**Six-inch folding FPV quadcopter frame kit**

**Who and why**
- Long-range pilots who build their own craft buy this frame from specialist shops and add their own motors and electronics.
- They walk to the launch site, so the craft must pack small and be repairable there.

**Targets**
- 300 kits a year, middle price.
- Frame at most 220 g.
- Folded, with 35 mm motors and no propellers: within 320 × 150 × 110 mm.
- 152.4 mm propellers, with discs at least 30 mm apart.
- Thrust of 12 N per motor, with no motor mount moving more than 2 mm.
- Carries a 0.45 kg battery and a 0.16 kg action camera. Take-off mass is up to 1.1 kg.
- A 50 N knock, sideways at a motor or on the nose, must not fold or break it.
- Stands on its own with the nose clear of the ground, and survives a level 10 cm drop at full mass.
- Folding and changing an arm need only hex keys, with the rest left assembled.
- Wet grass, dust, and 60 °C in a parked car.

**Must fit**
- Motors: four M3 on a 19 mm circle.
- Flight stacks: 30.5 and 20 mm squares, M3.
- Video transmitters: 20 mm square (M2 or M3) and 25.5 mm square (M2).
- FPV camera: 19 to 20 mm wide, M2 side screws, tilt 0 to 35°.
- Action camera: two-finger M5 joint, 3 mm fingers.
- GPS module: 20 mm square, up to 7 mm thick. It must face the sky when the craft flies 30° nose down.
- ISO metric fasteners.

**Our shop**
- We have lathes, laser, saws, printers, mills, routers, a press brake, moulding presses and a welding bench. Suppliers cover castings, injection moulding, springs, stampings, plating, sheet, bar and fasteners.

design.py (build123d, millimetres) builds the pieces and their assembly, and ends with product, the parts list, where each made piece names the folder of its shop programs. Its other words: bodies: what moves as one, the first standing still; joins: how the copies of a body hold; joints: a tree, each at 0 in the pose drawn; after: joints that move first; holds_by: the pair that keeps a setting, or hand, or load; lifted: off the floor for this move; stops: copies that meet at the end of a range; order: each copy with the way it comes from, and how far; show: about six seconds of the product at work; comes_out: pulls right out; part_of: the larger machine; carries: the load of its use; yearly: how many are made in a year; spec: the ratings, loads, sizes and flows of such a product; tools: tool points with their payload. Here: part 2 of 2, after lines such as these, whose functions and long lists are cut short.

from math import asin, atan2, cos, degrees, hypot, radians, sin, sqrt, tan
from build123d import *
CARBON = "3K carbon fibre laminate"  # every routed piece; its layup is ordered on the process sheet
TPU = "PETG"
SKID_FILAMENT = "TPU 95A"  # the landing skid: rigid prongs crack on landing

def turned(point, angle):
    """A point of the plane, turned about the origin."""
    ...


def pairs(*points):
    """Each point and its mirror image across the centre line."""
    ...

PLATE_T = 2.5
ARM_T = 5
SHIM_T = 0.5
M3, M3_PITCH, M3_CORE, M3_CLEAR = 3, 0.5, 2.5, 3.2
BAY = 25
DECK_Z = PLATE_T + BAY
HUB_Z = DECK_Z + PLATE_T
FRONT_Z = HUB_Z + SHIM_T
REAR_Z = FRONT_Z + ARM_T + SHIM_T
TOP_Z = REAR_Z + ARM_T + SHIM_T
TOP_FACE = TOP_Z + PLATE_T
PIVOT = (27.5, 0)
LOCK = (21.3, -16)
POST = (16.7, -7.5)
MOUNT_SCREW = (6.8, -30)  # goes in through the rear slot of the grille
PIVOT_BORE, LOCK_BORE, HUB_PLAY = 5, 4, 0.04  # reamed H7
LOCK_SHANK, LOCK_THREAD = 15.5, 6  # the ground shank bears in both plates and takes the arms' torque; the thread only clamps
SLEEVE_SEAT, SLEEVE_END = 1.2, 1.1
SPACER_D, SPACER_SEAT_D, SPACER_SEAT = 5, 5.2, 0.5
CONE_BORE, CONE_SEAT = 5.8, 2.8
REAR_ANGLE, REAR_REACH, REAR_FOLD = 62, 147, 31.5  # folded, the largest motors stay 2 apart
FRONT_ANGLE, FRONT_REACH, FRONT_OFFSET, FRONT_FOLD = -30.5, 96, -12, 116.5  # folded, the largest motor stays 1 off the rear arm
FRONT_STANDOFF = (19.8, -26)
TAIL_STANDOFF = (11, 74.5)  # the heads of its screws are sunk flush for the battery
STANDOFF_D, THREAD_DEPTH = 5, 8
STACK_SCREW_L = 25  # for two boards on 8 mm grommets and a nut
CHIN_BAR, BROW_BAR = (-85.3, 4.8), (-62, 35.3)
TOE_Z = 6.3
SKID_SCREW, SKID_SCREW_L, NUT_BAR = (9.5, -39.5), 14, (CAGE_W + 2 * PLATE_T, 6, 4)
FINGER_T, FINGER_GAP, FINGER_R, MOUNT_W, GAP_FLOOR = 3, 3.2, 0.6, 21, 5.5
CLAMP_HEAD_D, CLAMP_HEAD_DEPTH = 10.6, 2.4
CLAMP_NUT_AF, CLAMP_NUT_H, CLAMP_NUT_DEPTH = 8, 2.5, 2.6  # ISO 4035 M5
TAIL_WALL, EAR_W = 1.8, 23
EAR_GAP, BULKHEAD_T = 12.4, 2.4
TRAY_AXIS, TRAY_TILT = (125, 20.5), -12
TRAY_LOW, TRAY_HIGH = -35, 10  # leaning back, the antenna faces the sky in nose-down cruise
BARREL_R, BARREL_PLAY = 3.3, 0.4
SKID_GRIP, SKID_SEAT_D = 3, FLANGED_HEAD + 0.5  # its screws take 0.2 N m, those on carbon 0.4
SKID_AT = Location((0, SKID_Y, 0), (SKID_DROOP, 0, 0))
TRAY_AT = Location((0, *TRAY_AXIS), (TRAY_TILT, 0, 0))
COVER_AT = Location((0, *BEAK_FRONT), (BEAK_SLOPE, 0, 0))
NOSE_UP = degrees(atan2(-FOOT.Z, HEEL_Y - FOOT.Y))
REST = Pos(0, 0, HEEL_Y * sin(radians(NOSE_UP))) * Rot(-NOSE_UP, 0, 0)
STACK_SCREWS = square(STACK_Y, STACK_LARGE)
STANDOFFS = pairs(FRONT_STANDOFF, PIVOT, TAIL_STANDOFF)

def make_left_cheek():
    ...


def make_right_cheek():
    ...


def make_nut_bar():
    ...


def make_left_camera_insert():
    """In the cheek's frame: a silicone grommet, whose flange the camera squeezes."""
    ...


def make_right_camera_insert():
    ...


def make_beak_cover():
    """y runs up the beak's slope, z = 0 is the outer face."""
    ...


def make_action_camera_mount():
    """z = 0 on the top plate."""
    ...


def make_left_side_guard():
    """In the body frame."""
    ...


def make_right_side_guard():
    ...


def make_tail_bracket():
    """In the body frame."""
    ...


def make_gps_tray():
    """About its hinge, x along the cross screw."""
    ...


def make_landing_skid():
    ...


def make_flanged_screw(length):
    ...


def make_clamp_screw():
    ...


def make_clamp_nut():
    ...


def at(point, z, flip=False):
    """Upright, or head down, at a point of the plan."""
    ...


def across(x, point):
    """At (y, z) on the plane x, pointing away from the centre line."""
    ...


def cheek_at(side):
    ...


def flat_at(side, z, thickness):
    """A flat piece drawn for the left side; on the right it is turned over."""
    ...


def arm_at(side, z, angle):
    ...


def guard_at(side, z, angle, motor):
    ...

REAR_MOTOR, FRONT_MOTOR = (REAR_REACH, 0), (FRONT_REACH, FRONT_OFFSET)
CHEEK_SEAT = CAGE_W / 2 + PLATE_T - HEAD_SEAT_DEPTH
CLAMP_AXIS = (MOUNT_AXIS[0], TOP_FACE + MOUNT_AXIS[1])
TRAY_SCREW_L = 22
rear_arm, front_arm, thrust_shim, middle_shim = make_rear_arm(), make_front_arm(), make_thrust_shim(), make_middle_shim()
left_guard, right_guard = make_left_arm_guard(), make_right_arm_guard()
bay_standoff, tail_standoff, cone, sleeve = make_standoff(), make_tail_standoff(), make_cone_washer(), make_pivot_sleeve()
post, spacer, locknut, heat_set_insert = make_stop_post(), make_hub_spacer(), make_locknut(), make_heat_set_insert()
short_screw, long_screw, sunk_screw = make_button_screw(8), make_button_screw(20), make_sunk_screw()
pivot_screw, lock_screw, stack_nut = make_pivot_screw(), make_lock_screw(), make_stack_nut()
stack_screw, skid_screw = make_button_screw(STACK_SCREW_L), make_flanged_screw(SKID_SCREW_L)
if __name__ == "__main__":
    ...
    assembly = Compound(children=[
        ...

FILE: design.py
        *[arm_at(side, REAR_Z, REAR_ANGLE) * rear_arm for side in (1, -1)],  # Rear arm
        *[arm_at(side, FRONT_Z, FRONT_ANGLE) * front_arm for side in (1, -1)],  # Front arm
        guard_at(1, REAR_Z, REAR_ANGLE, REAR_MOTOR) * left_guard,  # Left rear guard-1
        guard_at(-1, REAR_Z, REAR_ANGLE, REAR_MOTOR) * right_guard,  # Right rear guard-1
        guard_at(1, FRONT_Z, FRONT_ANGLE, FRONT_MOTOR) * left_guard,  # Left front guard-1
        guard_at(-1, FRONT_Z, FRONT_ANGLE, FRONT_MOTOR) * right_guard,  # Right front guard-1
        *[flat_at(side, z, SHIM_T) * thrust_shim for z in (HUB_Z, TOP_Z - SHIM_T) for side in (1, -1)],  # Thrust shim
        *[flat_at(side, REAR_Z - SHIM_T, SHIM_T) * middle_shim for side in (1, -1)],  # Middle shim
        *[at(p, HUB_Z - SLEEVE_SEAT) * sleeve for p in pairs(PIVOT)],  # Pivot sleeve
        *[at(p, FRONT_Z) * post for p in pairs(POST)],  # Stop post
        *[at(p, HUB_Z - SPACER_SEAT) * spacer for p in pairs(MOUNT_SCREW)],  # Hub spacer
        *[at(p, TOP_FACE) * cone for p in pairs(PIVOT)],  # Cone washer
        *[at(p, TOP_FACE + CONE_SEAT) * pivot_screw for p in pairs(PIVOT)],  # Pivot screw, nylon patch
        *[at(p, TOP_FACE) * lock_screw for p in pairs(LOCK)],  # Lock screw
        *[at(p, DECK_Z, flip=True) * locknut for p in pairs(LOCK)],  # Locknut
        at((0, SKID_SCREW[1]), TOE_Z) * make_nut_bar(),  # Nut bar-1
        *[at(p, PLATE_T) * bay_standoff for p in pairs(FRONT_STANDOFF, PIVOT)],  # Standoff
        *[cheek_at(-1) * Pos(p) * bay_standoff for p in (CHIN_BAR, BROW_BAR)],  # Standoff
        *[at(p, PLATE_T) * tail_standoff for p in pairs(TAIL_STANDOFF)],  # Tail standoff
        *[at(p, HUB_Z) * sunk_screw for p in pairs(FRONT_STANDOFF, TAIL_STANDOFF)],  # Deck screw, thread lock
        *[at(p, 0, flip=True) * short_screw for p in STANDOFFS],  # Short screw, nylon patch
        *[at(p, -SKID_GRIP, flip=True) * skid_screw for p in pairs(SKID_SCREW)],  # Skid screw, nylon patch
        *[across(side * CHEEK_SEAT, p) * short_screw for side in (1, -1) for p in (CHIN_BAR, BROW_BAR)],  # Short screw, nylon patch
        *[at(p, DECK_Z, flip=True) * long_screw for p in pairs(MOUNT_SCREW)],  # Mount screw, nylon patch
        *[at(p, 0, flip=True) * stack_screw for p in STACK_SCREWS],  # Stack screw, thread lock
        *[at(p, PLATE_T) * stack_nut for p in STACK_SCREWS],  # Stack nut
        cheek_at(1) * make_left_cheek(),  # Left cheek-1
        cheek_at(-1) * make_right_cheek(),  # Right cheek-1
        cheek_at(1) * make_left_camera_insert(),  # Left camera insert-1
        cheek_at(-1) * make_right_camera_insert(),  # Right camera insert-1
        REST * COVER_AT * make_beak_cover(),  # Beak cover-1
        at((0, 0), TOP_FACE) * make_action_camera_mount(),  # Action camera mount-1
        *[at(p, TOP_FACE, flip=True) * heat_set_insert for p in pairs(MOUNT_SCREW)],  # Heat-set insert
        across(MOUNT_W / 2 - CLAMP_HEAD_DEPTH, CLAMP_AXIS) * make_clamp_screw(),  # Clamp screw, nylon patch-1
        across(CLAMP_NUT_DEPTH - MOUNT_W / 2, CLAMP_AXIS) * make_clamp_nut(),  # Clamp nut-1
        REST * make_left_side_guard(),  # Left side guard-1
        REST * make_right_side_guard(),  # Right side guard-1
        REST * make_tail_bracket(),  # Tail bracket-1
        REST * TRAY_AT * make_gps_tray(),  # GPS tray-1
        across(EAR_W / 2, TRAY_AXIS) * make_flanged_screw(TRAY_SCREW_L),  # Tray screw-1
        across(BARREL_PLAY - EAR_GAP / 2, TRAY_AXIS) * locknut,  # Locknut-3
        REST * SKID_AT * make_landing_skid(),  # Landing skid-1
    ])


def spot(x, y, z):
    """A point of the body frame, as the frame rests on the floor."""
    return list((REST * Pos(x, y, z)).position)


def way(x, y, z):
    return list(Vector(x, y, z).rotate(Axis.X, -NOSE_UP))


def copies(name, *numbers):
    return [f"{name}-{n}" for n in numbers]


def put(names, direction, travel=30):
    return {"put": names, "from": way(*direction), "travel": travel}


def made(folder, material, finish):
    return {"folder": folder, "material": material, "finish": finish}


def flanged(length):
    return {"bought": f"flanged button head screw ISO7380-2 M3x{length}", "material": "steel", "finish": "blackened steel",
            "threads": [{"male": True, "d": M3, "pitch": M3_PITCH, "from": [0, 0, 0], "to": [0, 0, -length]}]}


BLACK, PURPLE, GREEN, YELLOW = "#2b2d30 plastic", "#6a2fb0 plastic", "#58cc30 plastic", "#ffdf00 rubber"
ALLOY, STRONG_ALLOY, ANODISED = "aluminium 6061-T6", "aluminium 7075-T6", "#1b1b1d anodised aluminium"
TAPPED = [{"male": False, "d": M3, "pitch": M3_PITCH, "from": [0, 0, a], "to": [0, 0, b]} for a, b in ((0, THREAD_DEPTH), (BAY, BAY - THREAD_DEPTH))]
ABOVE, BELOW, LEFT, RIGHT = (0, 0, 1), (0, 0, -1), (1, 0, 0), (-1, 0, 0)
SHORT, SUNK, STACK = "Short screw, nylon patch", "Deck screw, thread lock", "Stack screw, thread lock"
LOCKING, MOUNTING, CLAMPING, SKIDDING = "Lock screw", "Mount screw, nylon patch", "Clamp screw, nylon patch", "Skid screw, nylon patch"
SIDES = (("left", 1, 1), ("right", -1, 2))  # name, sign of x, number of the copy
UNLOCKED = 360 * (TOP_Z - TOP_FACE + LOCK_SHANK + LOCK_THREAD) / M3_PITCH  # the tip has left both arms
TRAY_RANGE = [TRAY_LOW - TRAY_TILT, TRAY_HIGH - TRAY_TILT]
THRUST, BATTERY_KG, ACTION_CAMERA_KG = 12, 0.45, 0.16
ARMS = (("rear", REAR_Z, REAR_ANGLE, REAR_MOTOR), ("front", FRONT_Z, FRONT_ANGLE, FRONT_MOTOR))

product = {
    "name": "Six-inch folding FPV quadcopter frame kit",
    "yearly": 300,
    "part_of": "FPV quadcopter",
    "pieces": {
        "Deck": made("deck", CARBON, BLACK),
        "Top plate": made("top_plate", CARBON, BLACK),
        "Lower plate": made("lower_plate", CARBON, BLACK),
        "Rear arm": made("rear_arm", CARBON, BLACK),
        "Front arm": made("front_arm", CARBON, BLACK),
        "Left cheek": made("left_cheek", CARBON, BLACK),
        "Right cheek": made("right_cheek", CARBON, BLACK),
        "Thrust shim": made("thrust_shim", "acetal (POM)", "black plastic"),
        "Middle shim": made("middle_shim", "acetal (POM)", "black plastic"),
        "Pivot sleeve": made("pivot_sleeve", "stainless steel 303", "stainless steel"),
        "Stop post": made("stop_post", STRONG_ALLOY, ANODISED),
        "Hub spacer": made("hub_spacer", ALLOY, ANODISED),
        "Cone washer": made("cone_washer", ALLOY, "#8a6550 anodised aluminium"),
        "Standoff": {**made("standoff", ALLOY, ANODISED), "threads": TAPPED},
        "Tail standoff": {**made("tail_standoff", ALLOY, ANODISED), "threads": TAPPED},
        "Nut bar": {**made("nut_bar", STRONG_ALLOY, ANODISED),
                    "threads": [{"male": False, "d": M3, "pitch": M3_PITCH, "from": [*p, 0], "to": [*p, NUT_BAR[2]]} for p in pairs((SKID_SCREW[0], 0))]},
        "Left rear guard": made("left_arm_guard", TPU, GREEN),
        "Right rear guard": made("right_arm_guard", TPU, GREEN),
        "Left front guard": made("left_arm_guard", TPU, PURPLE),
        "Right front guard": made("right_arm_guard", TPU, PURPLE),
        "Left camera insert": made("left_camera_insert", "silicone", YELLOW),
        "Right camera insert": made("right_camera_insert", "silicone", YELLOW),
        "Beak cover": made("beak_cover", TPU, PURPLE),
        "Action camera mount": made("action_camera_mount", TPU, PURPLE),
        "Left side guard": made("left_side_guard", TPU, GREEN),
        "Right side guard": made("right_side_guard", TPU, GREEN),
        "Tail bracket": made("tail_bracket", TPU, PURPLE),
        "GPS tray": made("gps_tray", TPU, GREEN),
        "Landing skid": made("landing_skid", SKID_FILAMENT, PURPLE),
        "Pivot screw, nylon patch": {"bought": "ISO4762 M3x25", "finish": "blackened steel"},
        LOCKING: {"bought": f"low-head shoulder screw {LOCK_BORE} e9 x {LOCK_SHANK}, M3, 12.9", "material": "alloy steel 12.9", "finish": "blackened steel",
                  "threads": [{"male": True, "d": M3, "pitch": M3_PITCH, "from": [0, 0, -LOCK_SHANK], "to": [0, 0, -LOCK_SHANK - LOCK_THREAD]}]},
        SKIDDING: flanged(SKID_SCREW_L),
        "Tray screw": flanged(TRAY_SCREW_L),
        SUNK: {"bought": "ISO10642 M3x8", "finish": "blackened steel"},
        SHORT: {"bought": "ISO7380 M3x8", "finish": "#57534f stainless steel"},
        MOUNTING: {"bought": "ISO7380 M3x20", "finish": "blackened steel"},
        STACK: {"bought": f"ISO7380 M3x{STACK_SCREW_L}", "finish": "blackened steel"},
        CLAMPING: {"bought": "ISO7380 M5x20", "finish": "blackened steel"},
        "Clamp nut": {"bought": "ISO4035 M5", "finish": "blackened steel"},
        "Stack nut": {"bought": "ISO4035 M3", "finish": "blackened steel"},
        "Locknut": {"bought": "ISO10511 M3", "finish": "blackened steel"},
        "Heat-set insert": {"bought": "INSERT M3x4"},
    },
    "bodies": {
        "frame": [],
        **{f"{side} {end} arm": [f"{end.title()} arm-{n}", f"{side.title()} {end} guard-1"] for side, _, n in SIDES for end in ("rear", "front")},
        **{f"{side} lock screw": copies(LOCKING, n) for side, _, n in SIDES},
        "tray": ["GPS tray-1"],
    },
    "joins": [
        *[[f"{side.title()} {end} guard-1", f"{end.title()} arm-{n}", "snap"] for side, _, n in SIDES for end in ("rear", "front")],
        *[[f"{side.title()} camera insert-1", f"{side.title()} cheek-1", "press"] for side, _, _ in SIDES],
        *[[insert_copy, "Action camera mount-1", "press"] for insert_copy in copies("Heat-set insert", 1, 2)],  # knurled and melted in
    ],
    "joints": [
        *[{"name": f"{side} lock", "type": "screw", "on": "frame", "moves": f"{side} lock screw", "at": spot(s * LOCK[0], LOCK[1], TOP_FACE),
           "axis": way(*ABOVE), "pitch": M3_PITCH, "range": [0, UNLOCKED], "comes_out": True} for side, s, _ in SIDES],
        *[{"name": f"{side} rear fold", "type": "hinge", "on": "frame", "moves": f"{side} rear arm", "at": spot(s * PIVOT[0], PIVOT[1], REAR_Z + ARM_T / 2),
           "axis": way(0, 0, s), "range": [0, REAR_FOLD], "after": {f"{side} lock": UNLOCKED},
           "holds_by": [f"Thrust shim-{n + 2}", f"Rear arm-{n}"]} for side, s, n in SIDES],
        *[{"name": f"{side} front fold", "type": "hinge", "on": "frame", "moves": f"{side} front arm", "at": spot(s * PIVOT[0], PIVOT[1], FRONT_Z + ARM_T / 2),
           "axis": way(0, 0, s), "range": [0, FRONT_FOLD], "after": {f"{side} lock": UNLOCKED, f"{side} rear fold": REAR_FOLD},
           "holds_by": [f"Thrust shim-{n}", f"Front arm-{n}"]} for side, s, n in SIDES],
        # Below -15 degrees the tray reaches under the tail, so it is set with the craft in the hand
        {"name": "tray tilt", "type": "hinge", "on": "frame", "moves": "tray", "at": spot(0, *TRAY_AXIS), "axis": [1, 0, 0], "range": TRAY_RANGE,
         "holds_by": ["Tail bracket-1", "GPS tray-1"], "lifted": True},
    ],
    "stops": [
        *[{"joint": f"{side} rear fold", "at": angle, "between": [f"Rear arm-{n}", f"Stop post-{n}"]} for side, _, n in SIDES for angle in (0, REAR_FOLD)],
        *[{"joint": f"{side} front fold", "at": angle, "between": [f"Front arm-{n}", f"Stop post-{n}"]} for side, _, n in SIDES for angle in (0, FRONT_FOLD)],
        *[{"joint": "tray tilt", "at": angle, "between": ["GPS tray-1", "Tail bracket-1"]} for angle in TRAY_RANGE],
    ],
    "order": [
        {"put": ["Lower plate-1"]},
        put(copies(STACK, 1, 2, 3, 4), BELOW),
        put(copies("Stack nut", 1, 2, 3, 4), ABOVE),
        put(copies("Standoff", 1, 2, 3, 4) + copies("Tail standoff", 1, 2), ABOVE),
        put(copies(SHORT, 1, 2, 3, 4, 5, 6), BELOW),
        {"group": "left cheek", "steps": [{"put": ["Left cheek-1"]}, put(["Left camera insert-1"], RIGHT)]},
        {"group": "cage", "steps": [
            {"put": ["Right cheek-1"]}, put(["Right camera insert-1"], LEFT), put(copies("Standoff", 5, 6), LEFT), put(copies(SHORT, 9, 10), RIGHT),
            put(["Beak cover-1"], LEFT), put(["@left cheek"], LEFT), put(copies(SHORT, 7, 8), LEFT)]},
        put(["@cage"], ABOVE),
        put(["Nut bar-1"], LEFT, 40),
        put(["Landing skid-1"], BELOW),
        put(copies(SKIDDING, 1, 2), BELOW),
        put(["Left side guard-1", "Right side guard-1"], ABOVE),
        put(copies("Locknut", 1, 2), ABOVE),
        {"group": "tail", "steps": [{"put": ["Tail bracket-1"]}, put(["GPS tray-1"], (0, *turned((1, 0), TRAY_TILT))),
                                    put(["Locknut-3"], RIGHT), put(["Tray screw-1"], LEFT, 40)]},
        put(["@tail"], ABOVE),
        put(["Deck-1"], ABOVE),
        put(copies(SUNK, 1, 2, 3, 4), ABOVE),
        put(copies("Pivot sleeve", 1, 2), ABOVE),
        put(copies("Thrust shim", 1, 2), ABOVE),
        put(copies("Stop post", 1, 2), ABOVE),
        put(copies("Front arm", 1, 2), ABOVE),
        put(copies("Middle shim", 1, 2), ABOVE),
        put(copies("Rear arm", 1, 2), ABOVE),
        put(copies("Thrust shim", 3, 4), ABOVE),
        put(copies("Hub spacer", 1, 2), ABOVE),
        put(["Top plate-1"], ABOVE),
        put(copies("Cone washer", 1, 2), ABOVE),
        put(copies("Pivot screw, nylon patch", 1, 2), ABOVE, 35),
        put(copies(LOCKING, 1, 2), ABOVE),
        {"group": "mount", "steps": [{"put": ["Action camera mount-1"]}, put(copies("Heat-set insert", 1, 2), BELOW),
                                     put(["Clamp nut-1"], RIGHT), put(copies(CLAMPING, 1), LEFT)]},
        put(["@mount"], ABOVE),
        put(copies(MOUNTING, 1, 2), BELOW, 55),
        *[put([f"{side.title()} {end} guard-1"], (s * cos(radians(angle)), sin(radians(angle)), 0)) for side, s, _ in SIDES for end, _, angle, _ in ARMS],
    ],
    "show": [
        {"move": {"tray tilt": TRAY_RANGE[1]}, "seconds": 0.4},
        {"move": {"tray tilt": TRAY_RANGE[0]}, "seconds": 0.6},
        {"move": {"tray tilt": 0}, "seconds": 0.4},
        {"move": {"left lock": UNLOCKED, "right lock": UNLOCKED}, "seconds": 0.6},
        {"move": {"left rear fold": REAR_FOLD, "right rear fold": REAR_FOLD}, "seconds": 0.6},
        {"move": {"left front fold": FRONT_FOLD, "right front fold": FRONT_FOLD}, "seconds": 1.1},
        {"move": {"left lock": 0, "right lock": 0}, "seconds": 0.5},
        {"move": {"left lock": UNLOCKED, "right lock": UNLOCKED}, "seconds": 0.5},
        {"move": {"left front fold": 0, "right front fold": 0}, "seconds": 1.1},
        {"move": {"left rear fold": 0, "right rear fold": 0}, "seconds": 0.6},
        {"move": {"left lock": 0, "right lock": 0}, "seconds": 0.6},
    ],
    "tools": [{"on": "Action camera mount-1", "at": spot(0, *CLAMP_AXIS), "payload_kg": ACTION_CAMERA_KG}],
    "carries": [{"on": ["Deck-1"], "newtons": 9.81 * BATTERY_KG}, {"on": ["Action camera mount-1"], "newtons": 9.81 * ACTION_CAMERA_KG}],
    "spec": {
        "grams": 211,
        "loads": [{"on": f"{end.title()} arm-1", "newtons": THRUST, "way": way(*ABOVE), "at": list((guard_at(1, z, angle, motor)).position)}
                  for end, z, angle, motor in ARMS],
    },
}
